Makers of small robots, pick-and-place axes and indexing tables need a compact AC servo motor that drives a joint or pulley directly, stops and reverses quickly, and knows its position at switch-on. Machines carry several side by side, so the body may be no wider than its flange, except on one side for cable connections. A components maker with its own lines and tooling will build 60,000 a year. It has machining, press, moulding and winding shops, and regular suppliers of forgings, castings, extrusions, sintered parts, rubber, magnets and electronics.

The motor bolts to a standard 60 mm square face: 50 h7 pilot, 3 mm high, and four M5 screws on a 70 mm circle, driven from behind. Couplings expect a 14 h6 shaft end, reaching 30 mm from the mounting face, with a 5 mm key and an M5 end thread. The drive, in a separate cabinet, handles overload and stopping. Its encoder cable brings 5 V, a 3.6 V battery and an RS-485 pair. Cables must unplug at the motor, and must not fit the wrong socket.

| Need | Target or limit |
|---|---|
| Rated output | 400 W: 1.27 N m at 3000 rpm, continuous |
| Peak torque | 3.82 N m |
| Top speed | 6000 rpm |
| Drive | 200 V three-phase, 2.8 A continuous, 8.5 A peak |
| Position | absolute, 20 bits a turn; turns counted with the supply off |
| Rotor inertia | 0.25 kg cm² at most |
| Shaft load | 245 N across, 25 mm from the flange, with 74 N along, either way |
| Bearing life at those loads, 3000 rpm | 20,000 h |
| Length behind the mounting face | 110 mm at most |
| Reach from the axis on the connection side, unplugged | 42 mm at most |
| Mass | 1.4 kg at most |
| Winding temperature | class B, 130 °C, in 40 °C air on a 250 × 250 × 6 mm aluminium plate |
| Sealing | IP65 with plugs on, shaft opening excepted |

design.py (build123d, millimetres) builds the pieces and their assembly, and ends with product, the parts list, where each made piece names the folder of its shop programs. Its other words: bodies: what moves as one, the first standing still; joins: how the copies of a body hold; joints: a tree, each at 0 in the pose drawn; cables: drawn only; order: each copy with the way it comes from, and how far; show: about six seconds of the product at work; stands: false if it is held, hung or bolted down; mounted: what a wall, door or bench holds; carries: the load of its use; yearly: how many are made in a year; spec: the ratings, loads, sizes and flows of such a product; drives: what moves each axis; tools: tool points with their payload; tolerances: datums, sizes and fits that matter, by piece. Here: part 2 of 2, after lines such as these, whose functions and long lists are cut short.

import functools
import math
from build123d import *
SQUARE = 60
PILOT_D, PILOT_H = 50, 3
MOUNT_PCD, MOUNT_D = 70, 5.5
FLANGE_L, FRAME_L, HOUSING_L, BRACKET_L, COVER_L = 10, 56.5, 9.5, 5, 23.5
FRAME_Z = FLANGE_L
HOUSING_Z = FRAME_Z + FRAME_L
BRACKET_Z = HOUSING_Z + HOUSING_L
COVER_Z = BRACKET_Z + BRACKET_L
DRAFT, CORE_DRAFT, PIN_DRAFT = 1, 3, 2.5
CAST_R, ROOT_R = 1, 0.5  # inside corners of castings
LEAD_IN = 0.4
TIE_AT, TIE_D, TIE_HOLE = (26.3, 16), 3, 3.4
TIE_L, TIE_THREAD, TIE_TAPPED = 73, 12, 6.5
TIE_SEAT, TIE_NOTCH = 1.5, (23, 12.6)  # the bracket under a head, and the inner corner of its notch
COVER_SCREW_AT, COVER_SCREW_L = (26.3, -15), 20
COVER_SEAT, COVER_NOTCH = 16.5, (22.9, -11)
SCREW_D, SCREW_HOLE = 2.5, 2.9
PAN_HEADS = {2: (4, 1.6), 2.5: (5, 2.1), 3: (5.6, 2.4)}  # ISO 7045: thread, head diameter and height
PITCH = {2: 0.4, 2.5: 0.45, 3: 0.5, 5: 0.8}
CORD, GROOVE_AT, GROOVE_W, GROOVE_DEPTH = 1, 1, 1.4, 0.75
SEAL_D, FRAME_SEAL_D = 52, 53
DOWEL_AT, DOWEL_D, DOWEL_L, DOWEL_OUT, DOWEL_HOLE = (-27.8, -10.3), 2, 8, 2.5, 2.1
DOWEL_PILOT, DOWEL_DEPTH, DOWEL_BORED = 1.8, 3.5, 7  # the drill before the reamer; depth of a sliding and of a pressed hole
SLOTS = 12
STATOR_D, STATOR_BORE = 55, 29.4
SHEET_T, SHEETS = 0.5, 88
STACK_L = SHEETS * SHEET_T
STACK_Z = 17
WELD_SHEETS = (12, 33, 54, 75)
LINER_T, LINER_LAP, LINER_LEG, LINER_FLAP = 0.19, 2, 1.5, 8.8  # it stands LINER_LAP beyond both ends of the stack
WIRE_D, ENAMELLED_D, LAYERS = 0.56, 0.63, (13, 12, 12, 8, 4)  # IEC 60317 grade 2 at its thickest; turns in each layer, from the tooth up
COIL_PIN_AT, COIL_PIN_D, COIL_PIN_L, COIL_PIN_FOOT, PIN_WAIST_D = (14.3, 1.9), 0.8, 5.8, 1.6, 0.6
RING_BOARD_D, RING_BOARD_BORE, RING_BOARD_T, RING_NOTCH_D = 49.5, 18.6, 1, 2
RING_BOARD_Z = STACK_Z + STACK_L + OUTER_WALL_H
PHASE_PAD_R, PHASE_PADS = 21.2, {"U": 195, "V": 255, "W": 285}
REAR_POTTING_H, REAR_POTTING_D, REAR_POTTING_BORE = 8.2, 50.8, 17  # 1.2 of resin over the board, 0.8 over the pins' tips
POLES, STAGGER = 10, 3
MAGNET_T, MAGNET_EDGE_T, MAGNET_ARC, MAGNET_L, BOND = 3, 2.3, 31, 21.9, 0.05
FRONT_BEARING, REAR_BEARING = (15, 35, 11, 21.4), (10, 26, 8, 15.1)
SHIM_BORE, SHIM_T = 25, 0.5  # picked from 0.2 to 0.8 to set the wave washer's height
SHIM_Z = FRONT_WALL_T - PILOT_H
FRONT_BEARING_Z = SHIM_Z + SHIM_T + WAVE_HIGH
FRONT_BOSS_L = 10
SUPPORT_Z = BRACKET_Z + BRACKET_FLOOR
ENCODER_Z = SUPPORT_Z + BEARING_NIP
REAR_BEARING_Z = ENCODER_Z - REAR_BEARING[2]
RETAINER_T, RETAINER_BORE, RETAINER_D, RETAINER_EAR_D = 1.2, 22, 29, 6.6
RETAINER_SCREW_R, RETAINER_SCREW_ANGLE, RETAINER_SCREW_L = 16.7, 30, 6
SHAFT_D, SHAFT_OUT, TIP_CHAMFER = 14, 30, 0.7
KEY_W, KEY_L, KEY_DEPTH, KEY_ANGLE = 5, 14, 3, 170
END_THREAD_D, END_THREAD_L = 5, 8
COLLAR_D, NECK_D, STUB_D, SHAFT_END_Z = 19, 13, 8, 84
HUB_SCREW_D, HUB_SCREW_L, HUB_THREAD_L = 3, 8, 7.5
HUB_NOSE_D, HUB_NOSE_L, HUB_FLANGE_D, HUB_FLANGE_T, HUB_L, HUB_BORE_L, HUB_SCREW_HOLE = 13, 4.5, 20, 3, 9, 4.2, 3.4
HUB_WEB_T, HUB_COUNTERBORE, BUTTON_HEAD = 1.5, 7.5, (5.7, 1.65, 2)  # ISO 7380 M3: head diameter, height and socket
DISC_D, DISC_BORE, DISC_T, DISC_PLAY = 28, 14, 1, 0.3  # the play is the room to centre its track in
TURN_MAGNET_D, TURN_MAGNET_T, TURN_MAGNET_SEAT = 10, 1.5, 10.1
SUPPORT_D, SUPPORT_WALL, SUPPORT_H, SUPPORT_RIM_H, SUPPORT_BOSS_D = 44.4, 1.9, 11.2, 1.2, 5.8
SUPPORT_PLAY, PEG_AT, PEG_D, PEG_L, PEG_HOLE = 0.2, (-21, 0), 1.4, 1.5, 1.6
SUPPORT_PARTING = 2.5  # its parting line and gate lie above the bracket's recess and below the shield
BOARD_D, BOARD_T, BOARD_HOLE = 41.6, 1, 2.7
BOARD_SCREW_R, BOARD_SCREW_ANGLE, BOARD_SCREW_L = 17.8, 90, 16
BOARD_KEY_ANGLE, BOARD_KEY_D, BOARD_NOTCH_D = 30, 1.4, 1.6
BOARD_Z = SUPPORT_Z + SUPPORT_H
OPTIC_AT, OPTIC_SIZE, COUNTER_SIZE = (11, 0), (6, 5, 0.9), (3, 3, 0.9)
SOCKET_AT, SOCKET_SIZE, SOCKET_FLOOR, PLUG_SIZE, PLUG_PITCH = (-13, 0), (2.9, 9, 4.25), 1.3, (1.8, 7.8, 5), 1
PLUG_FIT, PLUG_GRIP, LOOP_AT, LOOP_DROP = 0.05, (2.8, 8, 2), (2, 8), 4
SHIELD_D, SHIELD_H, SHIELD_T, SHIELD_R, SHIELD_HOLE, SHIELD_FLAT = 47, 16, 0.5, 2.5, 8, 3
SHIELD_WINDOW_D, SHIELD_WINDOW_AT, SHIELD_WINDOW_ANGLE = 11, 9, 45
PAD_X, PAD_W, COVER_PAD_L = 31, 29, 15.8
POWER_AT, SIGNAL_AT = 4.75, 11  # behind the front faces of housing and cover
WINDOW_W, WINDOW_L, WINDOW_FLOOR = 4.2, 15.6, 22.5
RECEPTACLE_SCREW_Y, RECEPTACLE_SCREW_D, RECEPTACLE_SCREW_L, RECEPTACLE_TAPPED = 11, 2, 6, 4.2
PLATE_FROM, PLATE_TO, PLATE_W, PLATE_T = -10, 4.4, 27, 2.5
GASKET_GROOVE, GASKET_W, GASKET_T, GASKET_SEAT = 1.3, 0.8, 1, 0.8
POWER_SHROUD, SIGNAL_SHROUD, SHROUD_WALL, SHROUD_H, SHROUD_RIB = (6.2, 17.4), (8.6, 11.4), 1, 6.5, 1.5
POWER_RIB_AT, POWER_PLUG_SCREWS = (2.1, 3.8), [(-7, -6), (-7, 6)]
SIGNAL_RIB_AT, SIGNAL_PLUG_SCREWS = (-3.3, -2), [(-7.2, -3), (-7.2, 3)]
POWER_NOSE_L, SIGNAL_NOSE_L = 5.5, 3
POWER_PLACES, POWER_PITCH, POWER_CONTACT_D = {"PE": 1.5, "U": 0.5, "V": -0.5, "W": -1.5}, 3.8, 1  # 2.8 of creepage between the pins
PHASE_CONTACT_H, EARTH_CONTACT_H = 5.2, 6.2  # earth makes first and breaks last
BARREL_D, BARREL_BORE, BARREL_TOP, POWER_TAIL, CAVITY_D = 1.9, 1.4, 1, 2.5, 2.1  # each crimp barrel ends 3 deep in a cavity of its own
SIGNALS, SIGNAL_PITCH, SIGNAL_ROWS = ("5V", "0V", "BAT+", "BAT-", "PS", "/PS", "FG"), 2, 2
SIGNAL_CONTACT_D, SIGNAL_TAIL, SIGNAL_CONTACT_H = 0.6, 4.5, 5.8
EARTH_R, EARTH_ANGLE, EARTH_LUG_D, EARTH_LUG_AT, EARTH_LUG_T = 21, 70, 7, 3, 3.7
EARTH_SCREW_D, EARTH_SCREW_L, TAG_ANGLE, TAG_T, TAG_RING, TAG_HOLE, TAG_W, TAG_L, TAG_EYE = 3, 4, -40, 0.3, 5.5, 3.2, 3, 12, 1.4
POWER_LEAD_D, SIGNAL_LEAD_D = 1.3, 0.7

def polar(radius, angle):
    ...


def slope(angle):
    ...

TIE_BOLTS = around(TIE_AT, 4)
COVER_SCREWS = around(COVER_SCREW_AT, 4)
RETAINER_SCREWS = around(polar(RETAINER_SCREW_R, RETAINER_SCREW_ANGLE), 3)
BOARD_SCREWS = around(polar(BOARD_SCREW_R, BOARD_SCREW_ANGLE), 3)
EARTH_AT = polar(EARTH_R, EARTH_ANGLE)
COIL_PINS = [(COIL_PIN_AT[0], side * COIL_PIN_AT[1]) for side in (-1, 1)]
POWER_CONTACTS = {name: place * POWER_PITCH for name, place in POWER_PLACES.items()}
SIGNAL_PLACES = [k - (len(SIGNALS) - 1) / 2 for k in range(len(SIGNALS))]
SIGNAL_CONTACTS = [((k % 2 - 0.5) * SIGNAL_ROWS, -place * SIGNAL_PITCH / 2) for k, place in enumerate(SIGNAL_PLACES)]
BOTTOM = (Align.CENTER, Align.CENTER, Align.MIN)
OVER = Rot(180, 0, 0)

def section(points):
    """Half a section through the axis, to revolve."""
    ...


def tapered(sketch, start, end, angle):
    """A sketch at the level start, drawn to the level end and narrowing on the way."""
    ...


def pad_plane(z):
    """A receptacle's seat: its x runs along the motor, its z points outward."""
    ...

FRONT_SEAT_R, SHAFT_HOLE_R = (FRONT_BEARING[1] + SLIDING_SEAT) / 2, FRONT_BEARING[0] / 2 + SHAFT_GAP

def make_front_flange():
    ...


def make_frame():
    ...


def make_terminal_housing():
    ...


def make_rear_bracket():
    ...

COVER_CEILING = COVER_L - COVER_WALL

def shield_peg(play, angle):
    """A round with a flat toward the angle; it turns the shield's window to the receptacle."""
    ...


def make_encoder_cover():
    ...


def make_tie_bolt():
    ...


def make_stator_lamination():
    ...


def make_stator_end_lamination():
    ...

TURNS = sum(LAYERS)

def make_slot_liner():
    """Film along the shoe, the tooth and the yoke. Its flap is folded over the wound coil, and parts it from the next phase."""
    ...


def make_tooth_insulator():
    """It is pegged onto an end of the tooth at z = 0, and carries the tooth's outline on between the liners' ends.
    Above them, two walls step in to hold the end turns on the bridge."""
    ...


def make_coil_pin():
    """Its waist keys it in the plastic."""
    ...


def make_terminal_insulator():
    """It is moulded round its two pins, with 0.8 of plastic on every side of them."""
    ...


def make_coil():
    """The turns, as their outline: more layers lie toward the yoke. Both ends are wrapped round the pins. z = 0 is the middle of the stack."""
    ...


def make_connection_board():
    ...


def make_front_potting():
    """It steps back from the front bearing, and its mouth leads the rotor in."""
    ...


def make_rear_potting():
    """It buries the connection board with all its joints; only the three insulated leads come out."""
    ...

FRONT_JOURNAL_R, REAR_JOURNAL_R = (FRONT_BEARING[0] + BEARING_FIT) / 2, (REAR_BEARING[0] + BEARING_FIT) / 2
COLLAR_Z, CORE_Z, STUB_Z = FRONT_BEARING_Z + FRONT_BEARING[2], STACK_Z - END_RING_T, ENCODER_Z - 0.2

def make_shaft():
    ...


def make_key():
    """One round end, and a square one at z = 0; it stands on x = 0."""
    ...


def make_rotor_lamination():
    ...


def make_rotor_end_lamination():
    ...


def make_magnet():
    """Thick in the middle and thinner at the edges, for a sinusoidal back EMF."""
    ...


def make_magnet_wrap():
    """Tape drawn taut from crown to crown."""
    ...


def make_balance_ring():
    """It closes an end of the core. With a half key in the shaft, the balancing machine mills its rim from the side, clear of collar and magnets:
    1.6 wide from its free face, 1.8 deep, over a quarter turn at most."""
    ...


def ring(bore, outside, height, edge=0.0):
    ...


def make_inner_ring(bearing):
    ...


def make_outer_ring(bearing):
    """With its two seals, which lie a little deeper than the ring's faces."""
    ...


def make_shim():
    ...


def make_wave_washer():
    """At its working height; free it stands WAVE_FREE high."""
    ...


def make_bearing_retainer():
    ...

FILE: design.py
# ---------------------------------------------------------------- Encoder

DISC_SEAT, MAGNET_SEAT, HUB_PILOT_R = HUB_NOSE_L + HUB_FLANGE_T, HUB_L - TURN_MAGNET_T, (DISC_BORE - DISC_PLAY) / 2
HUB_SCREW_SEAT = HUB_BORE_L + HUB_WEB_T
HUB_NOSE = [(HUB_NOSE_D / 2 - 0.2, 0), (HUB_NOSE_D / 2, 0.2), (HUB_NOSE_D / 2, HUB_NOSE_L), (HUB_FLANGE_D / 2 - 0.2, HUB_NOSE_L), (HUB_FLANGE_D / 2, HUB_NOSE_L + 0.2), (HUB_FLANGE_D / 2, DISC_SEAT)]
HUB_PILOT = [(HUB_PILOT_R - 0.3, HUB_L), (HUB_PILOT_R, HUB_L - 0.3), (HUB_PILOT_R, DISC_SEAT)]
HUB_BORE = [(STUB_D / 2 + 0.3, 0), (STUB_D / 2, 0.3), (STUB_D / 2, HUB_BORE_L), (HUB_SCREW_HOLE / 2, HUB_BORE_L)]
HUB_RECESS = [(TURN_MAGNET_SEAT / 2 + 0.3, HUB_L), (TURN_MAGNET_SEAT / 2, HUB_L - 0.3), (TURN_MAGNET_SEAT / 2, MAGNET_SEAT),
              (HUB_COUNTERBORE / 2, MAGNET_SEAT), (HUB_COUNTERBORE / 2, HUB_SCREW_SEAT), (HUB_SCREW_HOLE / 2, HUB_SCREW_SEAT)]


def make_encoder_hub():
    """Its screw draws it tight onto the ground stub, until its nose clamps the rear bearing's inner ring. Any angle will do: the rotor's zero is stored on the board."""
    with BuildPart() as hub:
        revolve(section([*HUB_NOSE, *HUB_PILOT[::-1], *HUB_RECESS, *HUB_BORE[::-1]]), Axis.Z)
    return hub.part


def make_code_disc():
    return ring(DISC_BORE, DISC_D, DISC_T)


def make_turn_magnet():
    """A full disc over the hub's screw: 65 mT at the turn counter's face, and 50 at 1 mm more."""
    with BuildPart() as magnet:
        Cylinder(TURN_MAGNET_D / 2, TURN_MAGNET_T, align=BOTTOM)
        chamfer(magnet.edges().filter_by(GeomType.CIRCLE), 0.15)
    return magnet.part


SUPPORT_CREST = (SUPPORT_D - SUPPORT_PLAY) / 2 + SUPPORT_PARTING * slope(DRAFT)


def make_board_support():
    """Its foot pilots in the bracket. The outside is widest at the parting line, and has draft both ways from there."""
    outer, lean, top = (SUPPORT_D - SUPPORT_PLAY) / 2, slope(DRAFT), SUPPORT_H + SUPPORT_RIM_H
    seat = (BOARD_D + SUPPORT_PLAY) / 2
    with BuildSketch() as bosses:
        with PolarLocations(BOARD_SCREW_R, 3, BOARD_SCREW_ANGLE):
            Circle(SUPPORT_BOSS_D / 2)
            Rectangle(outer - BOARD_SCREW_R - 1, SUPPORT_BOSS_D, align=(Align.MIN, Align.CENTER))
    with BuildPart() as support:
        revolve(section([(outer - SUPPORT_WALL, 0), (outer, 0), (SUPPORT_CREST, SUPPORT_PARTING), (SUPPORT_CREST - (top - SUPPORT_PARTING) * lean, top),
                         (seat + 0.06, top), (seat, SUPPORT_H), (outer - SUPPORT_WALL + SUPPORT_H * lean, SUPPORT_H)]), Axis.Z)
        add(tapered(bosses.sketch, 0, SUPPORT_H, DRAFT))
        fillet(support.edges().filter_by(GeomType.PARABOLA), 2 * ROOT_R)
        with Locations(*BOARD_SCREWS):
            Cone(BOARD_HOLE / 2, BOARD_HOLE / 2 + SUPPORT_H * lean, SUPPORT_H, align=BOTTOM, mode=Mode.SUBTRACT)
        # a peg clocks it in the bracket, and a key clocks the board
        with Locations((*PEG_AT, -PEG_L)):
            Cone(PEG_D / 2 - 0.1, PEG_D / 2, PEG_L, align=BOTTOM)
        with Locations((*polar(seat, BOARD_KEY_ANGLE), SUPPORT_H)):
            Cone(BOARD_KEY_D / 2, BOARD_KEY_D / 2 - 0.06, SUPPORT_RIM_H, align=BOTTOM)
    return support.part


def make_encoder_board():
    with BuildPart() as board:
        with BuildSketch():
            Circle(BOARD_D / 2)
            with Locations(polar(BOARD_D / 2, BOARD_KEY_ANGLE)):
                Circle(BOARD_NOTCH_D / 2, mode=Mode.SUBTRACT)
            with Locations(*BOARD_SCREWS):
                Circle(BOARD_HOLE / 2, mode=Mode.SUBTRACT)
        extrude(amount=BOARD_T)
    return board.part


def make_chip(size):
    """It hangs under the board, from z = 0."""
    with BuildPart() as chip:
        Box(*size, align=(Align.CENTER, Align.CENTER, Align.MAX))
        chamfer(chip.edges().group_by(Axis.Z)[0], 0.15)
    return chip.part


def plug_outline(play):
    """With a rib on one side, so that it goes in one way only."""
    with BuildSketch() as outline:
        Rectangle(PLUG_SIZE[0] + play, PLUG_SIZE[1] + play)
        with Locations((PLUG_SIZE[0] / 2, PLUG_SIZE[1] / 4)):
            Rectangle(0.4 + play, 0.8 + play)
    return outline.sketch


def make_board_socket():
    with BuildPart() as socket:
        Box(*SOCKET_SIZE, align=BOTTOM)
        extrude(Pos(0, 0, SOCKET_FLOOR) * plug_outline(0), amount=SOCKET_SIZE[2], mode=Mode.SUBTRACT)
    return socket.part


def make_lead_plug():
    with BuildPart() as plug:
        extrude(plug_outline(PLUG_FIT), amount=PLUG_SIZE[2])
        with BuildSketch(Plane.XY.offset(PLUG_SIZE[2])):
            Rectangle(*PLUG_GRIP[:2])
        extrude(amount=-PLUG_GRIP[2])
        with Locations((0, 0, PLUG_SIZE[2])), GridLocations(0, PLUG_PITCH, 1, len(SIGNALS)):
            Box(0.75, 0.75, 2, mode=Mode.SUBTRACT)
    return plug.part


def make_magnetic_shield():
    """A drawn cup that stands on z = 0, with a window for the leads."""
    with BuildPart() as shield:
        Cylinder(SHIELD_D / 2, SHIELD_H, align=BOTTOM)
        fillet(shield.edges().sort_by(Axis.Z)[0], SHIELD_R + SHIELD_T)
        offset(amount=-SHIELD_T, openings=shield.faces().sort_by(Axis.Z)[-1])
        extrude(shield_peg(0, SHIELD_WINDOW_ANGLE), amount=SHIELD_T, mode=Mode.SUBTRACT)
        with BuildSketch(Plane((0, 0, SHIELD_WINDOW_AT), z_dir=polar(1, SHIELD_WINDOW_ANGLE))):
            Circle(SHIELD_WINDOW_D / 2)
        extrude(amount=SHIELD_D, mode=Mode.SUBTRACT)
    return shield.part


# ---------------------------------------------------------------- Receptacles, seals and screws

def gasket_outline(width):
    middle = 0.4 + GASKET_GROOVE
    with BuildSketch() as outline:
        SlotOverall(WINDOW_L + middle + width, WINDOW_W + middle + width, rotation=90)
        SlotOverall(WINDOW_L + middle - width, WINDOW_W + middle - width, rotation=90, mode=Mode.SUBTRACT)
    return outline.sketch


def receptacle_shell(shroud, rib_at, plug_screws, nose_l):
    """It stands on z = 0 with its nose in the window; the plug is keyed by a rib and screwed to the plate."""
    with BuildPart() as shell:
        with BuildSketch(), Locations(((PLATE_FROM + PLATE_TO) / 2, 0)):
            RectangleRounded(PLATE_TO - PLATE_FROM, PLATE_W, 2.5)
        extrude(amount=PLATE_T)
        with BuildSketch(Plane.XY.offset(PLATE_T)):
            RectangleRounded(*shroud, 1.5)
            RectangleRounded(shroud[0] - 2 * SHROUD_WALL, shroud[1] - 2 * SHROUD_WALL, 0.5, mode=Mode.SUBTRACT)
            with Locations(rib_at):
                Rectangle(SHROUD_WALL, SHROUD_RIB)
        extrude(amount=SHROUD_H - PLATE_T)
        with BuildSketch():
            SlotOverall(WINDOW_L - 0.2, WINDOW_W - 0.2, rotation=90)
        extrude(amount=-nose_l)
        chamfer(shell.edges().group_by(Axis.Z)[0], LEAD_IN)
        extrude(gasket_outline(GASKET_GROOVE), amount=GASKET_SEAT, mode=Mode.SUBTRACT)
        with GridLocations(0, 2 * RECEPTACLE_SCREW_Y, 1, 2):
            Hole(RECEPTACLE_SCREW_D / 2 + 0.1)
        with Locations(*plug_screws):
            Hole(RECEPTACLE_SCREW_D / 2)
    return shell.part


def make_power_receptacle():
    """The contacts are crimped on their leads and latch in the nose's cavities: 4 of creepage to the housing, and 7 to each other."""
    shell = receptacle_shell(POWER_SHROUD, POWER_RIB_AT, POWER_PLUG_SCREWS, POWER_NOSE_L)
    with BuildPart() as receptacle:
        add(shell)
        with Locations(*[(0, -y, -POWER_NOSE_L) for y in POWER_CONTACTS.values()]):
            Cylinder(CAVITY_D / 2, POWER_NOSE_L + BARREL_TOP, align=BOTTOM, mode=Mode.SUBTRACT)
            Cylinder(POWER_CONTACT_D / 2, POWER_NOSE_L + PLATE_T, align=BOTTOM, mode=Mode.SUBTRACT)
    return receptacle.part


def make_signal_receptacle():
    shell = receptacle_shell(SIGNAL_SHROUD, SIGNAL_RIB_AT, SIGNAL_PLUG_SCREWS, SIGNAL_NOSE_L)
    with BuildPart() as receptacle:
        add(shell)
        with Locations(*SIGNAL_CONTACTS):
            Hole(SIGNAL_CONTACT_D / 2)
    return receptacle.part


def make_crimp_contact(height):
    with BuildPart() as contact:
        Cylinder(POWER_CONTACT_D / 2, height, align=BOTTOM)
        chamfer(contact.edges().sort_by(Axis.Z)[-1], POWER_CONTACT_D / 4)
        with Locations((0, 0, -POWER_TAIL)):  # its latching lance is left out
            Cylinder(BARREL_D / 2, POWER_TAIL + BARREL_TOP, align=BOTTOM)
            Cylinder(BARREL_BORE / 2, POWER_TAIL, align=BOTTOM, mode=Mode.SUBTRACT)
    return contact.part


def make_signal_contact():
    with BuildPart() as contact:
        with Locations((0, 0, -SIGNAL_TAIL)):
            Cylinder(SIGNAL_CONTACT_D / 2, SIGNAL_TAIL + SIGNAL_CONTACT_H, align=BOTTOM)
        chamfer(contact.edges().sort_by(Axis.Z)[-1], SIGNAL_CONTACT_D / 4)
    return contact.part


def make_gasket():
    with BuildPart() as gasket:
        extrude(gasket_outline(GASKET_W), amount=GASKET_T)
    return gasket.part


def make_earth_tag():
    """The teeth round its hole lock the screw."""
    with BuildPart() as tag:
        with BuildSketch():
            Circle(TAG_RING / 2)
            with Locations((TAG_L / 2, 0)):
                SlotOverall(TAG_L, TAG_W)
            Circle(TAG_HOLE / 2, mode=Mode.SUBTRACT)
            with PolarLocations(TAG_HOLE / 2, 6):
                Rectangle(1, 0.6, mode=Mode.SUBTRACT)
            with Locations((TAG_L - TAG_W / 2, 0)):
                Circle(TAG_EYE / 2, mode=Mode.SUBTRACT)
        extrude(amount=TAG_T)
    return tag.part


def make_o_ring(bore):
    with BuildPart() as o_ring:
        Torus((bore + CORD) / 2, CORD / 2)
    return o_ring.part


def make_pan_screw(d, length):
    head_d, head_h = PAN_HEADS[d]
    with BuildPart() as screw:
        Cylinder(head_d / 2, head_h, align=BOTTOM)
        fillet(screw.edges().sort_by(Axis.Z)[-1], head_h / 2)
        with Locations((0, 0, -length)):
            Cylinder(d / 2, length, align=BOTTOM)
        chamfer(screw.edges().sort_by(Axis.Z)[0], 0.12 * d)
        with Locations((0, 0, head_h)), PolarLocations(0, 2, angular_range=180):
            Box(d, 0.22 * d, head_h, mode=Mode.SUBTRACT)  # cross recess
    return screw.part


def make_hub_screw():
    head_d, head_h, socket = BUTTON_HEAD
    with BuildPart() as screw:
        Cylinder(head_d / 2, head_h, align=BOTTOM)
        fillet(screw.edges().sort_by(Axis.Z)[-1], head_h - 0.25)
        with Locations((0, 0, -HUB_SCREW_L)):
            Cylinder(HUB_SCREW_D / 2, HUB_SCREW_L, align=BOTTOM)
        chamfer(screw.edges().sort_by(Axis.Z)[0], 0.12 * HUB_SCREW_D)
        with BuildSketch(Plane.XY.offset(head_h)):
            RegularPolygon(socket / 2, 6, major_radius=False)
        extrude(amount=-socket / 2, mode=Mode.SUBTRACT)
    return screw.part


def make_dowel():
    with BuildPart() as dowel:
        Cylinder(DOWEL_D / 2, DOWEL_L, align=BOTTOM)
        chamfer(dowel.edges().filter_by(GeomType.CIRCLE), DOWEL_D / 10)
    return dowel.part


# ---------------------------------------------------------------- Assembly: the motor lies on a flat, shaft toward +x

MOTOR = Location(Plane((0, 0, SQUARE / 2), x_dir=(0, 1, 0), z_dir=(-1, 0, 0)))
ROTOR = MOTOR * Rot(0, 0, KEY_ANGLE)
TEETH = [MOTOR * Rot(0, 0, 360 * k / SLOTS) for k in range(SLOTS)]
STACK_MIDDLE, STACK_END = STACK_Z + STACK_L / 2, STACK_Z + STACK_L
ROWS = [ROTOR * Pos(0, 0, STACK_MIDDLE) * side for side in (OVER, Location())]  # each row runs outward from the middle of the core
POWER_SEAT, SIGNAL_SEAT = Location(pad_plane(HOUSING_Z + POWER_AT)), Location(pad_plane(COVER_Z + SIGNAL_AT))
EARTH_Z = HOUSING_Z + EARTH_LUG_AT + EARTH_LUG_T
TAG_EYE_AT = [a + b for a, b in zip(EARTH_AT, polar(TAG_L - TAG_W / 2, TAG_ANGLE))]
GROOVE_MIDDLE = GROOVE_AT + GROOVE_W / 2
DOWELS_Z = (FRAME_Z - DOWEL_OUT, HOUSING_Z + DOWEL_OUT - DOWEL_L, BRACKET_Z + (BRACKET_L - DOWEL_L) / 2)
ROW_SHEETS = SHEETS // 2

if __name__ == "__main__":
    stator_lamination, stator_end, rotor_lamination, rotor_end = make_stator_lamination(), make_stator_end_lamination(), make_rotor_lamination(), make_rotor_end_lamination()
    liner, insulator, terminal_insulator, coil, coil_pin = make_slot_liner(), make_tooth_insulator(), make_terminal_insulator(), make_coil(), make_coil_pin()
    magnet, wrap, balance_ring = make_magnet(), make_magnet_wrap(), make_balance_ring()
    tie_bolt, dowel, o_ring, gasket = make_tie_bolt(), make_dowel(), make_o_ring(SEAL_D), make_gasket()
    cover_screw, board_screw, retainer_screw = (make_pan_screw(SCREW_D, length) for length in (COVER_SCREW_L, BOARD_SCREW_L, RETAINER_SCREW_L))
    receptacle_screw = make_pan_screw(RECEPTACLE_SCREW_D, RECEPTACLE_SCREW_L)
    power_contact, signal_contact = make_crimp_contact(PHASE_CONTACT_H), make_signal_contact()
    assembly = Compound(children=[
        MOTOR * Pos(0, 0, FRAME_Z) * make_frame(),  # Frame-1
        MOTOR * make_front_flange(),  # Front flange-1
        MOTOR * Pos(0, 0, HOUSING_Z) * make_terminal_housing(),  # Terminal housing-1
        MOTOR * Pos(0, 0, BRACKET_Z) * make_rear_bracket(),  # Rear bracket-1
        MOTOR * Pos(0, 0, COVER_Z) * make_encoder_cover(),  # Encoder cover-1
        *[MOTOR * Pos(*at, BRACKET_Z + TIE_SEAT) * tie_bolt for at in TIE_BOLTS],  # Tie bolt
        *[MOTOR * Pos(*DOWEL_AT, z) * dowel for z in DOWELS_Z],  # Dowel
        *[MOTOR * Pos(*at, COVER_Z + COVER_SEAT) * cover_screw for at in COVER_SCREWS],  # Cover screw
        *[MOTOR * Pos(0, 0, z) * o_ring for z in (FRAME_Z + GROOVE_MIDDLE, BRACKET_Z - GROOVE_DEPTH / 2, COVER_Z + GROOVE_MIDDLE)],  # Joint seal
        MOTOR * Pos(0, 0, HOUSING_Z - GROOVE_MIDDLE) * make_o_ring(FRAME_SEAL_D),  # Frame seal-1
        *[tooth * Pos(0, 0, STACK_Z + n * SHEET_T) * stator_lamination for tooth in TEETH for n in range(SHEETS - 1)],  # Stator lamination
        *[tooth * Pos(0, 0, STACK_END - SHEET_T) * stator_end for tooth in TEETH],  # Stator end lamination
        *[tooth * side * Pos(0, 0, -LINER_LAP) * liner for tooth in TEETH for side in (Pos(0, 0, STACK_Z), Pos(0, 0, STACK_END) * OVER)],  # Slot liner
        *[tooth * Pos(0, 0, STACK_Z) * OVER * insulator for tooth in TEETH],  # Tooth insulator
        *[tooth * Pos(0, 0, STACK_END) * terminal_insulator for tooth in TEETH],  # Terminal insulator
        *[tooth * Pos(0, 0, STACK_MIDDLE) * coil for tooth in TEETH],  # Coil
        *[tooth * Pos(*at, STACK_END + COIL_PIN_FOOT) * coil_pin for tooth in TEETH for at in COIL_PINS],  # Coil pin
        MOTOR * Pos(0, 0, STACK_Z) * OVER * make_front_potting(),  # Front potting-1
        MOTOR * Pos(0, 0, STACK_END) * make_rear_potting(),  # Rear potting-1
        MOTOR * Pos(0, 0, RING_BOARD_Z) * make_connection_board(),  # Connection board-1
        ROTOR * make_shaft(),  # Shaft-1
        ROTOR * Pos(SHAFT_D / 2 - KEY_DEPTH, 0, -SHAFT_OUT) * make_key(),  # Key-1
        *[row * Pos(0, 0, n * SHEET_T) * rotor_lamination for row in ROWS for n in range(ROW_SHEETS - 1)],  # Rotor lamination
        *[row * Pos(0, 0, STACK_L / 2 - SHEET_T) * rotor_end for row in ROWS],  # Rotor end lamination
        *[row * Rot(0, 0, STAGGER / 2 + 360 * k / POLES) * Pos(0, 0, BOND) * magnet for row in ROWS for k in range(POLES)],  # Magnet
        *[row * Rot(0, 0, STAGGER / 2) * Pos(0, 0, BOND) * wrap for row in ROWS],  # Magnet wrap
        *[row * Pos(0, 0, STACK_L / 2) * balance_ring for row in ROWS],  # Balance ring
        MOTOR * Pos(0, 0, FRONT_BEARING_Z) * make_inner_ring(FRONT_BEARING),  # Front bearing inner ring-1
        MOTOR * Pos(0, 0, FRONT_BEARING_Z) * make_outer_ring(FRONT_BEARING),  # Front bearing outer ring-1
        MOTOR * Pos(0, 0, REAR_BEARING_Z) * make_inner_ring(REAR_BEARING),  # Rear bearing inner ring-1
        MOTOR * Pos(0, 0, REAR_BEARING_Z) * make_outer_ring(REAR_BEARING),  # Rear bearing outer ring-1
        MOTOR * Pos(0, 0, SHIM_Z) * make_shim(),  # Shim-1
        MOTOR * Pos(0, 0, SHIM_Z + SHIM_T) * make_wave_washer(),  # Wave washer-1
        MOTOR * Pos(0, 0, ENCODER_Z) * make_bearing_retainer(),  # Bearing retainer-1
        *[MOTOR * Pos(*at, ENCODER_Z + RETAINER_T) * retainer_screw for at in RETAINER_SCREWS],  # Retainer screw
        ROTOR * Pos(0, 0, ENCODER_Z) * make_encoder_hub(),  # Encoder hub-1
        ROTOR * Pos(0, 0, ENCODER_Z + DISC_SEAT) * make_code_disc(),  # Code disc-1
        ROTOR * Pos(0, 0, ENCODER_Z + MAGNET_SEAT) * make_turn_magnet(),  # Turn magnet-1
        ROTOR * Pos(0, 0, ENCODER_Z + HUB_SCREW_SEAT) * make_hub_screw(),  # Hub screw-1
        MOTOR * Pos(0, 0, SUPPORT_Z) * make_board_support(),  # Board support-1
        MOTOR * Pos(0, 0, BOARD_Z) * make_encoder_board(),  # Encoder board-1
        MOTOR * Pos(*OPTIC_AT, BOARD_Z) * make_chip(OPTIC_SIZE),  # Optical module-1
        MOTOR * Pos(0, 0, BOARD_Z) * make_chip(COUNTER_SIZE),  # Turn counter-1
        MOTOR * Pos(*SOCKET_AT, BOARD_Z + BOARD_T) * make_board_socket(),  # Board socket-1
        MOTOR * Pos(*SOCKET_AT, BOARD_Z + BOARD_T + SOCKET_FLOOR) * make_lead_plug(),  # Lead plug-1
        *[MOTOR * Pos(*at, BOARD_Z + BOARD_T) * board_screw for at in BOARD_SCREWS],  # Board screw
        MOTOR * Pos(0, 0, COVER_Z + COVER_CEILING) * OVER * Rot(0, 0, -SHIELD_WINDOW_ANGLE) * make_magnetic_shield(),  # Magnetic shield-1
        MOTOR * POWER_SEAT * make_power_receptacle(),  # Power receptacle-1
        *[MOTOR * POWER_SEAT * Pos(0, -POWER_CONTACTS[phase]) * power_contact for phase in PHASE_PADS],  # Power contact
        MOTOR * POWER_SEAT * Pos(0, -POWER_CONTACTS["PE"]) * make_crimp_contact(EARTH_CONTACT_H),  # Earth contact-1
        MOTOR * SIGNAL_SEAT * make_signal_receptacle(),  # Signal receptacle-1
        *[MOTOR * SIGNAL_SEAT * Pos(*at) * signal_contact for at in SIGNAL_CONTACTS],  # Signal contact
        *[MOTOR * seat * Pos(0, 0, (GASKET_SEAT - GASKET_T) / 2) * gasket for seat in (POWER_SEAT, SIGNAL_SEAT)],  # Receptacle gasket
        *[MOTOR * seat * Pos(0, side * RECEPTACLE_SCREW_Y, PLATE_T) * receptacle_screw for seat in (POWER_SEAT, SIGNAL_SEAT) for side in (-1, 1)],  # Receptacle screw
        MOTOR * Pos(*EARTH_AT, EARTH_Z) * Rot(0, 0, TAG_ANGLE) * make_earth_tag(),  # Earth tag-1
        MOTOR * Pos(*EARTH_AT, EARTH_Z + TAG_T) * make_pan_screw(EARTH_SCREW_D, EARTH_SCREW_L),  # Earth screw-1
    ])


def copies(piece, count):
    return [f"{piece}-{n + 1}" for n in range(count)]


def pack(kind, k, count):
    """The sheets of one pack, ending with the pierced one."""
    return [*copies(f"{kind} lamination", (k + 1) * (count - 1))[k * (count - 1):], f"{kind} end lamination-{k + 1}"]


def pair(piece, k):
    return [f"{piece}-{2 * k + 1}", f"{piece}-{2 * k + 2}"]


def lead(d, finish, *points):
    """A wire through (place, direction) pairs, given in the motor's own axes."""
    turn = Location((0, 0, 0), MOTOR.orientation)
    return {"d": d, "finish": finish, "through": [["housing", list((MOTOR * Pos(at)).position), list((turn * Pos(Vector(way).normalized())).position)] for at, way in points]}


def phase_lead(phase, finish, radius):
    """Up out of the resin, round the rear bearing's boss at that radius, and out into its contact's barrel."""
    start, y, z = PHASE_PADS[phase], POWER_CONTACTS[phase], HOUSING_Z + POWER_AT
    bend, surface = 3.2 * POWER_LEAD_D, STACK_END + REAR_POTTING_H
    leave = math.degrees(math.asin((y - bend) / (radius + bend)))
    crest = start + math.degrees(bend / PHASE_PAD_R)
    stations = [(PHASE_PAD_R, crest, surface + bend), *[(radius, angle, z + 0.8) for angle in range(start + 45, 345 + round(leave), 25)], (radius, leave, z)]
    run = [((*polar(r, angle), level), (*polar(1, angle + 90), 0)) for r, angle, level in stations]
    return lead(POWER_LEAD_D, finish, *[((*polar(PHASE_PAD_R, start), level), (0, 0, 1)) for level in (RING_BOARD_Z + RING_BOARD_T / 2, surface)], *run,
                *[((x, y, z), (1, 0, 0)) for x in (polar(radius + bend, leave)[0], PAD_X - POWER_TAIL / 2)])


def earth_lead():
    y, z = POWER_CONTACTS["PE"], HOUSING_Z + POWER_AT
    return lead(POWER_LEAD_D, "green plastic", ((*TAG_EYE_AT, EARTH_Z - 0.5), (*polar(1, TAG_ANGLE - 15), -0.2)), *[((x, y, z), (1, 0, 0)) for x in (PAD_X - POWER_NOSE_L - 1, PAD_X - POWER_TAIL / 2)])


def signal_lead(place, contact, finish):
    """Up from the plug, round a loop that lets the cover be lifted off, and out through the shield's window to its contact."""
    y, top = place * PLUG_PITCH, BOARD_Z + BOARD_T + SOCKET_FLOOR + PLUG_SIZE[2]
    run = top + 1.9
    loop = [(Vector(*LOOP_AT, run - LOOP_DROP * turn / 360) + polar(LOOP_AT[1] - y, turn - 90), (*polar(1, turn), -0.08)) for turn in range(0, 361, 45)]
    return lead(SIGNAL_LEAD_D, finish, ((SOCKET_AT[0], y, top - 0.5), (0, 0, 1)), ((SOCKET_AT[0] + 2.5, y, run), (1, 0, 0)), *loop,
                ((18, y, BOARD_Z + 4), (1, 0, -0.25)), ((SIGNAL_SEAT * Pos(*contact, -SIGNAL_TAIL)).position, (1, 0, 0)))


def put(*names, way=None, travel=20):
    return {"put": list(names), "from": way, "travel": travel} if way else {"put": list(names)}


def in_place(how, *names):
    return {"put": list(names), "in_place": how}


def stacked(name, sheets, way):
    return {"group": name, "steps": [put(sheets[0]), *[put(sheet, way=way, travel=2) for sheet in sheets[1:]]]}


def tapped(d, start, end):
    return {"male": False, "d": d, "pitch": PITCH[d], "from": list(start), "to": list(end)}


def made(folder, material, finish, **more):
    return {"folder": folder, "material": material, "finish": finish, **more}


def bought(name, material, finish, grams, **more):
    return {"bought": name, "material": material, "finish": finish, "grams": grams, **more}


FRONT, REAR, SIDE = [1, 0, 0], [-1, 0, 0], [0, 1, 0]
KEY_SIDE = [0, polar(1, KEY_ANGLE)[0], -polar(1, KEY_ANGLE)[1]]
GLOSS_BLACK, CASTING = "#141416 gloss paint", "aluminium A380"
POWER_UNIT = "servo power receptacle, 4 crimp contacts at 3.8 pitch, leading earth, 250 V 9 A, 125 C, IP65, brass M2 inserts"
SIGNAL_UNIT = "servo encoder receptacle, 7 contacts in two rows, 30 V 1 A, 125 C, IP65, brass M2 inserts"
POWER_THREADS, SIGNAL_THREADS = ([tapped(RECEPTACLE_SCREW_D, (*at, PLATE_T), (*at, 0)) for at in screws] for screws in (POWER_PLUG_SCREWS, SIGNAL_PLUG_SCREWS))
TOOTH_PACKS, CORE_PACKS = [pack("Stator", k, SHEETS) for k in range(SLOTS)], [pack("Rotor", k, ROW_SHEETS) for k in range(2)]
CORE, MAGNETS = CORE_PACKS[0] + CORE_PACKS[1], copies("Magnet", 2 * POLES)
FRONT_RINGS, REAR_RINGS = (["%s bearing %s ring-1" % (end, side) for side in ("inner", "outer")] for end in ("Front", "Rear"))
LOAD_POINT = [25, 0, SQUARE / 2]
ON_PILOT = [PILOT_D / 2, 0, -PILOT_H / 4]
ON_FRONT_JOURNAL, ON_REAR_JOURNAL = [0, FRONT_JOURNAL_R, COLLAR_Z / 2], [0, REAR_JOURNAL_R, (REAR_BEARING_Z + STUB_Z) / 2]

product = {
    "name": "AC servo motor 400 W, 60 mm flange, absolute encoder",
    "yearly": 60000,
    "pieces": {
        "Frame": made("frame", "aluminium 6063-T6", GLOSS_BLACK),
        "Front flange": made("front_flange", CASTING, GLOSS_BLACK, threads=[tapped(TIE_D, (*at, FLANGE_L), (*at, FLANGE_L - TIE_TAPPED)) for at in TIE_BOLTS]),
        "Terminal housing": made("terminal_housing", CASTING, GLOSS_BLACK),
        "Rear bracket": made("rear_bracket", CASTING, GLOSS_BLACK),
        "Encoder cover": made("encoder_cover", CASTING, GLOSS_BLACK),
        "Tie bolt": made("tie_bolt", "bolt steel 23MnB4", "blackened steel", threads=[{"male": True, "d": TIE_D, "pitch": PITCH[TIE_D], "from": [0, 0, TIE_THREAD - TIE_L], "to": [0, 0, -TIE_L]}]),
        "Stator lamination": made("stator_lamination", "electrical steel M400-50A", "steel"),
        "Stator end lamination": made("stator_end_lamination", "electrical steel M400-50A", "steel"),
        "Tooth insulator": made("tooth_insulator", "PPS-GF40", "#e6dcc0 plastic"),
        "Terminal insulator": made("terminal_insulator", "PPS-GF40", "#e6dcc0 plastic"),

        "Connection board": made("connection_board", "FR4", "green"),
        "Shaft": made("shaft", "steel C45", "bright steel"),
        "Rotor lamination": made("rotor_lamination", "electrical steel M400-50A", "steel"),
        "Rotor end lamination": made("rotor_end_lamination", "electrical steel M400-50A", "steel"),
        "Balance ring": made("balance_ring", "brass C260", "brass"),
        "Bearing retainer": made("bearing_retainer", "stainless steel 304", "stainless steel"),
        "Encoder hub": made("encoder_hub", "aluminium 6061-T6", "aluminium"),
        "Board support": made("board_support", "PBT-GF30 V0", "black plastic"),
        "Encoder board": made("encoder_board", "FR4", "green"),
        "Magnetic shield": made("magnetic_shield", "steel DC01", "zinc steel"),
        "Coil": bought(f"enamelled copper wire {WIRE_D} mm, grade 2, class 180, wound as a coil of {TURNS} turns", "copper", "copper", 12.4),
        "Slot liner": bought(f"slot insulation, polyester film {LINER_T}, creased and cut to length", "PET", "white plastic", 0.29),  # bought on the roll and creased by the winding line
        "Coil pin": bought("terminal pin 0.8 x 5.8 with a waist, tinned brass", "brass", "tinned", 0.025),
        # One filling of resin, which also runs through the slots and soaks the coils; only its two ends are drawn
        "Front potting": bought("epoxy potting resin, class F", "epoxy resin", "clear", 4.5),
        "Rear potting": bought("epoxy potting resin for terminals, class F", "epoxy resin", "clear", 9.5),
        "Magnet": bought("arc magnet NdFeB N48SH, 1.38 T, 150 C, 21.9 x 7.2 x 3, nickel plated", "neodymium magnet", "nickel", 3.08),
        "Magnet wrap": bought("glass banding tape 22 x 0.1, resin impregnated", "glass fibre tape", "#d9cf9a plastic", 0.35),
        "Key": bought("parallel key DIN6885 AB 5 x 5 x 14, steel C45", "steel C45", "bright steel", 2.6),
        # Ordered as 6202-2RZ/C3 and 6000-2RZ/C3 with grease for 150 C: non-contact seals on both sides, as rubbing lips (2RS) would drag and overheat the motor
        "Front bearing inner ring": {"bought": "BEARING 6202", "grams": 14},
        "Front bearing outer ring": {"bought": "BEARING 6202", "grams": 31},
        "Rear bearing inner ring": {"bought": "BEARING 6000", "grams": 6},
        "Rear bearing outer ring": {"bought": "BEARING 6000", "grams": 13},
        "Shim": bought(f"shim ring 25 x 35 x {SHIM_T}, steel, DIN 988", "steel", "bright steel", 1.85),
        "Wave washer": bought("wave spring washer for bearing 6202, 34.3 x 26.7 x 0.38, 2.5 free, 87 N at 1.2", "spring steel", "bright steel", 1.09, flexible=True),
        "Code disc": bought("reflective absolute code disc 28 x 14 x 1, chrome on glass", "glass", "chrome", 1.15),
        "Turn magnet": bought(f"disc magnet {TURN_MAGNET_D} x {TURN_MAGNET_T}, magnetised across, samarium cobalt, 1.05 T", "samarium cobalt magnet", "nickel", 0.98),
        # At rated torque in air of 40 C the encoder's room reaches about 100 C, so all that is in it is rated for 125
        "Optical module": bought("reflective optical encoder sensor, 20 bit absolute, SPI, 3.3 V 25 mA, 125 C", "epoxy", "black plastic", 0.06),
        "Turn counter": bought("magnetoresistive turn counter sensor, 16 bit, 20 to 100 mT, SPI, 2.5 to 3.6 V 0.01 mA, 125 C", "epoxy", "black plastic", 0.03),
        "Board socket": bought("keyed board socket, 7 poles at 1 mm, upright, 1 A, 125 C", "PPS", "#eee6cf plastic", 0.2),
        "Lead plug": bought("keyed crimp plug, 7 poles at 1 mm, 1 A, 125 C", "PPS", "white plastic", 0.1),
        "Power receptacle": bought(POWER_UNIT, "PBT-GF30 V0", "black plastic", 2, threads=POWER_THREADS),
        "Power contact": bought(POWER_UNIT, "brass", "gold", 0.08),
        "Earth contact": bought(POWER_UNIT, "brass", "gold", 0.085),
        "Signal receptacle": bought(SIGNAL_UNIT, "PBT-GF30 V0", "black plastic", 2, threads=SIGNAL_THREADS),
        "Signal contact": bought(SIGNAL_UNIT, "brass", "gold", 0.025),
        "Receptacle gasket": bought("receptacle gasket 18.1 x 6.7 x 1, NBR", "rubber NBR", "black rubber", 0.04),
        "Earth tag": bought("solder tag M3, straight, with locking teeth", "brass, tinned", "tinned", 0.1),
        "Joint seal": {"bought": f"ORING {SEAL_D}x{CORD}", "material": "rubber NBR"},
        "Frame seal": {"bought": f"ORING {FRAME_SEAL_D}x{CORD}", "material": "rubber NBR"},
        "Dowel": {"bought": f"ISO2338 {DOWEL_D}x{DOWEL_L}"},
        # Tie bolts and screws, but for the earth screw, are set with thread locker, which is not listed as a join
        "Cover screw": {"bought": f"ISO7045 M{SCREW_D}x{COVER_SCREW_L}", "finish": "blackened steel"},
        "Board screw": {"bought": f"ISO7045 M{SCREW_D}x{BOARD_SCREW_L}"},
        "Retainer screw": {"bought": f"ISO7045 M{SCREW_D}x{RETAINER_SCREW_L}"},
        "Earth screw": {"bought": f"ISO7045 M{EARTH_SCREW_D}x{EARTH_SCREW_L}"},
        "Hub screw": {"bought": f"ISO7380 M{HUB_SCREW_D}x{HUB_SCREW_L}", "material": "stainless steel 304"},
        "Receptacle screw": {"bought": f"ISO7045 M{RECEPTACLE_SCREW_D}x{RECEPTACLE_SCREW_L}", "material": "stainless steel 304"},
    },
    "tolerances": {
        # The stator's bore stays tight on a hot stator
        "Frame": {"features": [{"at": [STATOR_D / 2, 0, FRAME_L / 2], "size": "JS7"}]},
        # Pilot 50 h7, and the sliding bearing's seat 35 G6, true to it
        "Front flange": {"datums": [[(PILOT_D + SQUARE) / 4, 0, 0], ON_PILOT, [*DOWEL_AT, FLANGE_L - DOWEL_DEPTH / 2]], "features": [
            {"at": ON_PILOT, "d": PILOT_D, "size": "h7"}, {"at": [FRONT_SEAT_R, 0, FRONT_BOSS_L / 2], "size": [-0.011, 0.005], "position": 0.025}]},
        # Output end 14 h6, and journals 15 j5 and 10 j5
        "Shaft": {"features": [
            {"at": [0, 0, -SHAFT_OUT / 3], "d": SHAFT_D, "size": "h6"}, {"at": ON_FRONT_JOURNAL, "size": [-0.005, 0.003]}, {"at": ON_REAR_JOURNAL, "size": [-0.004, 0.002]}]},
    },
    "bodies": {
        "housing": ["Frame-1"],
        "rotor": ["Shaft-1", "Key-1", *CORE, *MAGNETS, *copies("Magnet wrap", 2), *copies("Balance ring", 2), FRONT_RINGS[0], REAR_RINGS[0],
                  "Encoder hub-1", "Code disc-1", "Turn magnet-1", "Hub screw-1"],
    },
    "joins": [
        # Sheets leave the die as interlocked packs, and their varnish bonds them when these are baked. The twelve wound packs are joined into a ring by laser spots on its rim.
        # The frame is shrunk onto that ring and takes the torque; as no single sheet is gripped all round, only the resin's bond to it is listed
        *[[a, b, "glue"] for sheets in TOOTH_PACKS + CORE_PACKS for a, b in zip(sheets, sheets[1:])],
        *[[TOOTH_PACKS[k][n], TOOTH_PACKS[(k + 1) % SLOTS][n], "weld"] for k in range(SLOTS) for n in WELD_SHEETS],
        *[[f"Terminal insulator-{k + 1}", pin, "overmould"] for k in range(SLOTS) for pin in pair("Coil pin", k)],
        *[[pin, other, "solder"] for k in range(SLOTS) for pin in pair("Coil pin", k) for other in (f"Coil-{k + 1}", "Connection board-1")],
        *[[resin, other, "glue"] for resin in ("Front potting-1", "Rear potting-1") for other in ("Frame-1", *copies("Coil", SLOTS))],
        *[[resin, sheets[n], "glue"] for resin, n in (("Front potting-1", 0), ("Rear potting-1", -1)) for sheets in TOOTH_PACKS],
        # The core is keyed by its tabs; it and the balance rings are bonded to the shaft.
        # Each magnet is bonded with its whole back to 44 sheets, between two ribs; only its bonds to ring and tape are listed
        *[[name, "Shaft-1", "glue"] for name in CORE + copies("Balance ring", 2)],
        *[[name, f"{other}-{n // POLES + 1}", "glue"] for n, name in enumerate(MAGNETS) for other in ("Balance ring", "Magnet wrap")],
        ["Key-1", "Shaft-1", "press"],
        [FRONT_RINGS[0], "Shaft-1", "press"], [REAR_RINGS[0], "Shaft-1", "press"], ["Encoder hub-1", "Shaft-1", "press"],
        [REAR_RINGS[1], "Rear bracket-1", "glue"],  # retaining compound keeps it from creeping in the hot seat
        ["Dowel-1", "Frame-1", "press"], ["Dowel-2", "Frame-1", "press"], ["Dowel-3", "Rear bracket-1", "press"],
        ["Code disc-1", "Encoder hub-1", "glue"], ["Turn magnet-1", "Encoder hub-1", "glue"],
        *[[name, "Encoder board-1", "solder"] for name in ("Optical module-1", "Turn counter-1", "Board socket-1")],
        ["Lead plug-1", "Board socket-1", "press"],  # held by its contacts and small detents, and pulled by hand
        ["Magnetic shield-1", "Encoder cover-1", "glue"],
    ],
    "joints": [{"name": "shaft", "type": "hinge", "on": "housing", "moves": "rotor", "at": [0, 0, SQUARE / 2], "axis": FRONT}],
    # Twelve slots, ten poles, star connected, 4 x 49 turns and 1.58 ohms a phase, 0.54 N m an ampere when cold. With the magnets at 100 C,
    # 1.27 N m take 2.6 A and 3.82 take 8.3. Direct drive, no brake; the speed is the rated one, and the top speed twice that.
    "drives": [{"joint": "shaft", "by": [TOOTH_PACKS[0][SHEETS // 4], "Magnet-1"], "rated": 1.27, "peak": 3.82, "speed": 3000 * 6, "brake": False}],
    "tools": [{"on": "Shaft-1", "at": LOAD_POINT, "payload_kg": 25}],
    "carries": [{"on": ["Shaft-1"], "newtons": 245}],
    # Supply rails, all from the servo drive in its cabinet, which also holds the fuses, the overload trip and the stop circuit (torque off, dynamic brake):
    #   200 V three-phase, 2.6 A rated, 8.5 A peak: power contacts U, V, W -> 20 AWG leads -> connection board -> twelve coils
    #   protective earth: earth contact -> 20 AWG lead -> earth tag -> terminal housing -> frame, flange, bracket and cover,
    #     through joint faces, bolt seats and an earth lug that are masked against paint, and clamped metal to metal
    #   5 V, 0.06 A: signal contacts 5V, 0V -> 28 AWG leads -> encoder board -> 3.3 V for optical module, controller, memory, line driver
    #   3.6 V battery on the encoder cable, 0.01 mA: contacts BAT+, BAT- -> 28 AWG leads -> turn counter
    #   position data, RS-485: line driver -> 28 AWG leads -> contacts PS, /PS
    #   the cable's shield: contact FG -> 28 AWG lead -> encoder board -> board screw -> rear bracket
    # All leads have ETFE insulation for 150 C, the power leads for 600 V
    "cables": [
        phase_lead("U", "red plastic", 17.3), phase_lead("V", "white plastic", 19), phase_lead("W", "blue plastic", 20.7), earth_lead(),
        *[signal_lead(place, contact, f"{colour} plastic") for place, contact, colour in zip(SIGNAL_PLACES, SIGNAL_CONTACTS, ("red", "black", "orange", "grey", "blue", "white", "brown"))],
    ],
    "order": [
        # The dies stack these fourteen packs; no sheet is handled singly
        *[stacked(f"tooth pack {k + 1}", sheets, REAR) for k, sheets in enumerate(TOOTH_PACKS)],
        stacked("front core pack", CORE_PACKS[0], FRONT), stacked("rear core pack", CORE_PACKS[1], REAR),
        # Two pins are stood in the mould, and the insulator is moulded round them
        *[{"group": f"terminal {k + 1}", "steps": [put(*pair("Coil pin", k)), put(f"Terminal insulator-{k + 1}", way=FRONT, travel=6)]} for k in range(SLOTS)],
        # The winding chuck clamps both insulators onto the pack
        *[{"group": f"tooth {k + 1}", "steps": [
            put(f"@tooth pack {k + 1}"), put(f"Tooth insulator-{k + 1}", way=FRONT, travel=5), put(*pair("Slot liner", k), way=REAR, travel=51),
            put(f"@terminal {k + 1}", way=REAR, travel=6), in_place("wound", f"Coil-{k + 1}")]} for k in range(SLOTS)],
        # The phase leads, with their contacts crimped on, are soldered to the board while it is open from all sides
        {"group": "stator", "steps": [put("@tooth 1"), *[put(f"@tooth {k + 1}", way=REAR, travel=61) for k in range(1, SLOTS)], put("Connection board-1", way=REAR, travel=8)]},
        {"group": "terminal housing", "steps": [
            put("Terminal housing-1"), put("Frame seal-1", way=FRONT, travel=8), put("Earth tag-1", way=REAR), put("Earth screw-1", way=REAR)]},
        {"group": "power receptacle", "steps": [put("Power receptacle-1"), put("Receptacle gasket-1", way=[0, -1, 0], travel=10)]},
        {"group": "signal receptacle", "steps": [put("Signal receptacle-1", *copies("Signal contact", len(SIGNALS))), put("Receptacle gasket-2", way=[0, -1, 0], travel=10)]},
        {"group": "bracket", "steps": [
            put("Rear bracket-1"), put("Dowel-3", way=REAR, travel=10), put(*REAR_RINGS, way=REAR), put("Bearing retainer-1", way=REAR), put(*copies("Retainer screw", 3), way=REAR),
            put("Joint seal-2", way=FRONT, travel=10), put("Joint seal-3", way=REAR, travel=8)]},
        {"group": "rotor", "steps": [
            put("Shaft-1"), put("Balance ring-1", way=REAR, travel=71), put("@front core pack", way=REAR, travel=71), put(*MAGNETS[:POLES], way=REAR, travel=71),
            put("@rear core pack", way=REAR, travel=48), put(*MAGNETS[POLES:], way=REAR, travel=48), put("Balance ring-2", way=REAR, travel=30),
            in_place("wound", "Magnet wrap-1"), in_place("wound", "Magnet wrap-2"), put(*FRONT_RINGS, way=FRONT, travel=45)]},
        {"group": "flange", "steps": [put("Front flange-1"), put("Joint seal-1", way=REAR, travel=8), put("Shim-1", way=REAR), put("Wave washer-1", way=REAR)]},
        {"group": "board", "steps": [put("Encoder board-1"), put("Optical module-1", "Turn counter-1", way=FRONT, travel=5), put("Board socket-1", way=REAR, travel=5)]},
        {"group": "cover", "steps": [
            put("Encoder cover-1"), put("Magnetic shield-1", way=FRONT, travel=25), put("@signal receptacle", way=SIDE), put(*pair("Receptacle screw", 1), way=SIDE)]},
        # The frame is warmed to 150 C. The fixture clocks it by its dowel, and the stator by the notch in its board
        put("Frame-1"), put("Dowel-1", way=FRONT, travel=10), put("Dowel-2", way=REAR, travel=10), put("@stator", way=REAR, travel=61), in_place("poured", "Front potting-1", "Rear potting-1"),
        put("@terminal housing", way=REAR), put("@power receptacle", way=SIDE), put(*pair("Receptacle screw", 0), way=SIDE),
        # From the open room, the four crimped contacts are pushed into their cavities until they latch; nothing is soldered in the housing
        put(*copies("Power contact", len(PHASE_PADS)), "Earth contact-1", way=[0, -1, 0], travel=13), put("@bracket", way=REAR),
        # The press clamps bracket, housing and frame together, and carries the rotor in between two centres, so that the magnets can't pull it onto the teeth.
        # The rear centre, 9.9 across, reaches through the bearing and the whole stator to fetch it, and runs in a sleeve that backs the inner ring
        put("@rotor", way=FRONT, travel=81), put("@flange", way=FRONT, travel=50), put(*copies("Tie bolt", 4), way=REAR, travel=86),
        # The motor stands on the bare tip of its shaft, with the flange free, while the hub is set on and drawn home by its screw: no bearing takes its 750 N
        put("Encoder hub-1", way=REAR), put("Hub screw-1", way=REAR),
        # The disc is bonded last, on the running shaft: a camera watches its track while it is pushed to within 0.003 of the axis (1 minute of arc), and UV light fixes it
        put("Turn magnet-1", way=REAR, travel=5), put("Code disc-1", way=REAR, travel=5),
        # The board is set on the optical signal within its play. A run against a master encoder then stores the error that is left, and the rotor's zero
        put("Board support-1", way=REAR), put("@board", way=REAR), put(*copies("Board screw", 3), way=REAR, travel=25),
        put("Lead plug-1", way=REAR, travel=8), put("@cover", way=REAR, travel=30), put(*copies("Cover screw", 4), way=REAR, travel=30),
        put("Key-1", way=KEY_SIDE, travel=8),
    ],
    "show": [{"move": {"shaft": -90}, "seconds": 0.6}, {"move": {"shaft": -180}, "seconds": 0.6}, {"move": {"shaft": 0}, "seconds": 0.8},
             {"move": {"shaft": 1080}, "seconds": 2.5, "steady": True}, {"move": {"shaft": 0}, "seconds": 1.5}],
    "stands": False,
    "mounted": ["Front flange-1"],
    "spec": {
        "size": [COVER_Z + COVER_L + SHAFT_OUT, None, SQUARE], "grams": 1300, "volts": 200, "watts": 400,
        "ip": 65,  # with its plugs on, and but for the shaft's opening, as this version has no oil seal
        "mates": [["Front flange-1", f"PCD {MOUNT_PCD}"], ["Shaft-1", f"M{END_THREAD_D}"]],
        "loads": [{"on": "Shaft-1", "newtons": 245, "way": [0, 0, -1], "at": LOAD_POINT}, {"on": "Shaft-1", "newtons": 74, "way": REAR, "at": LOAD_POINT}, {"joint": "shaft", "newton_metres": 3.82}],
    },
}
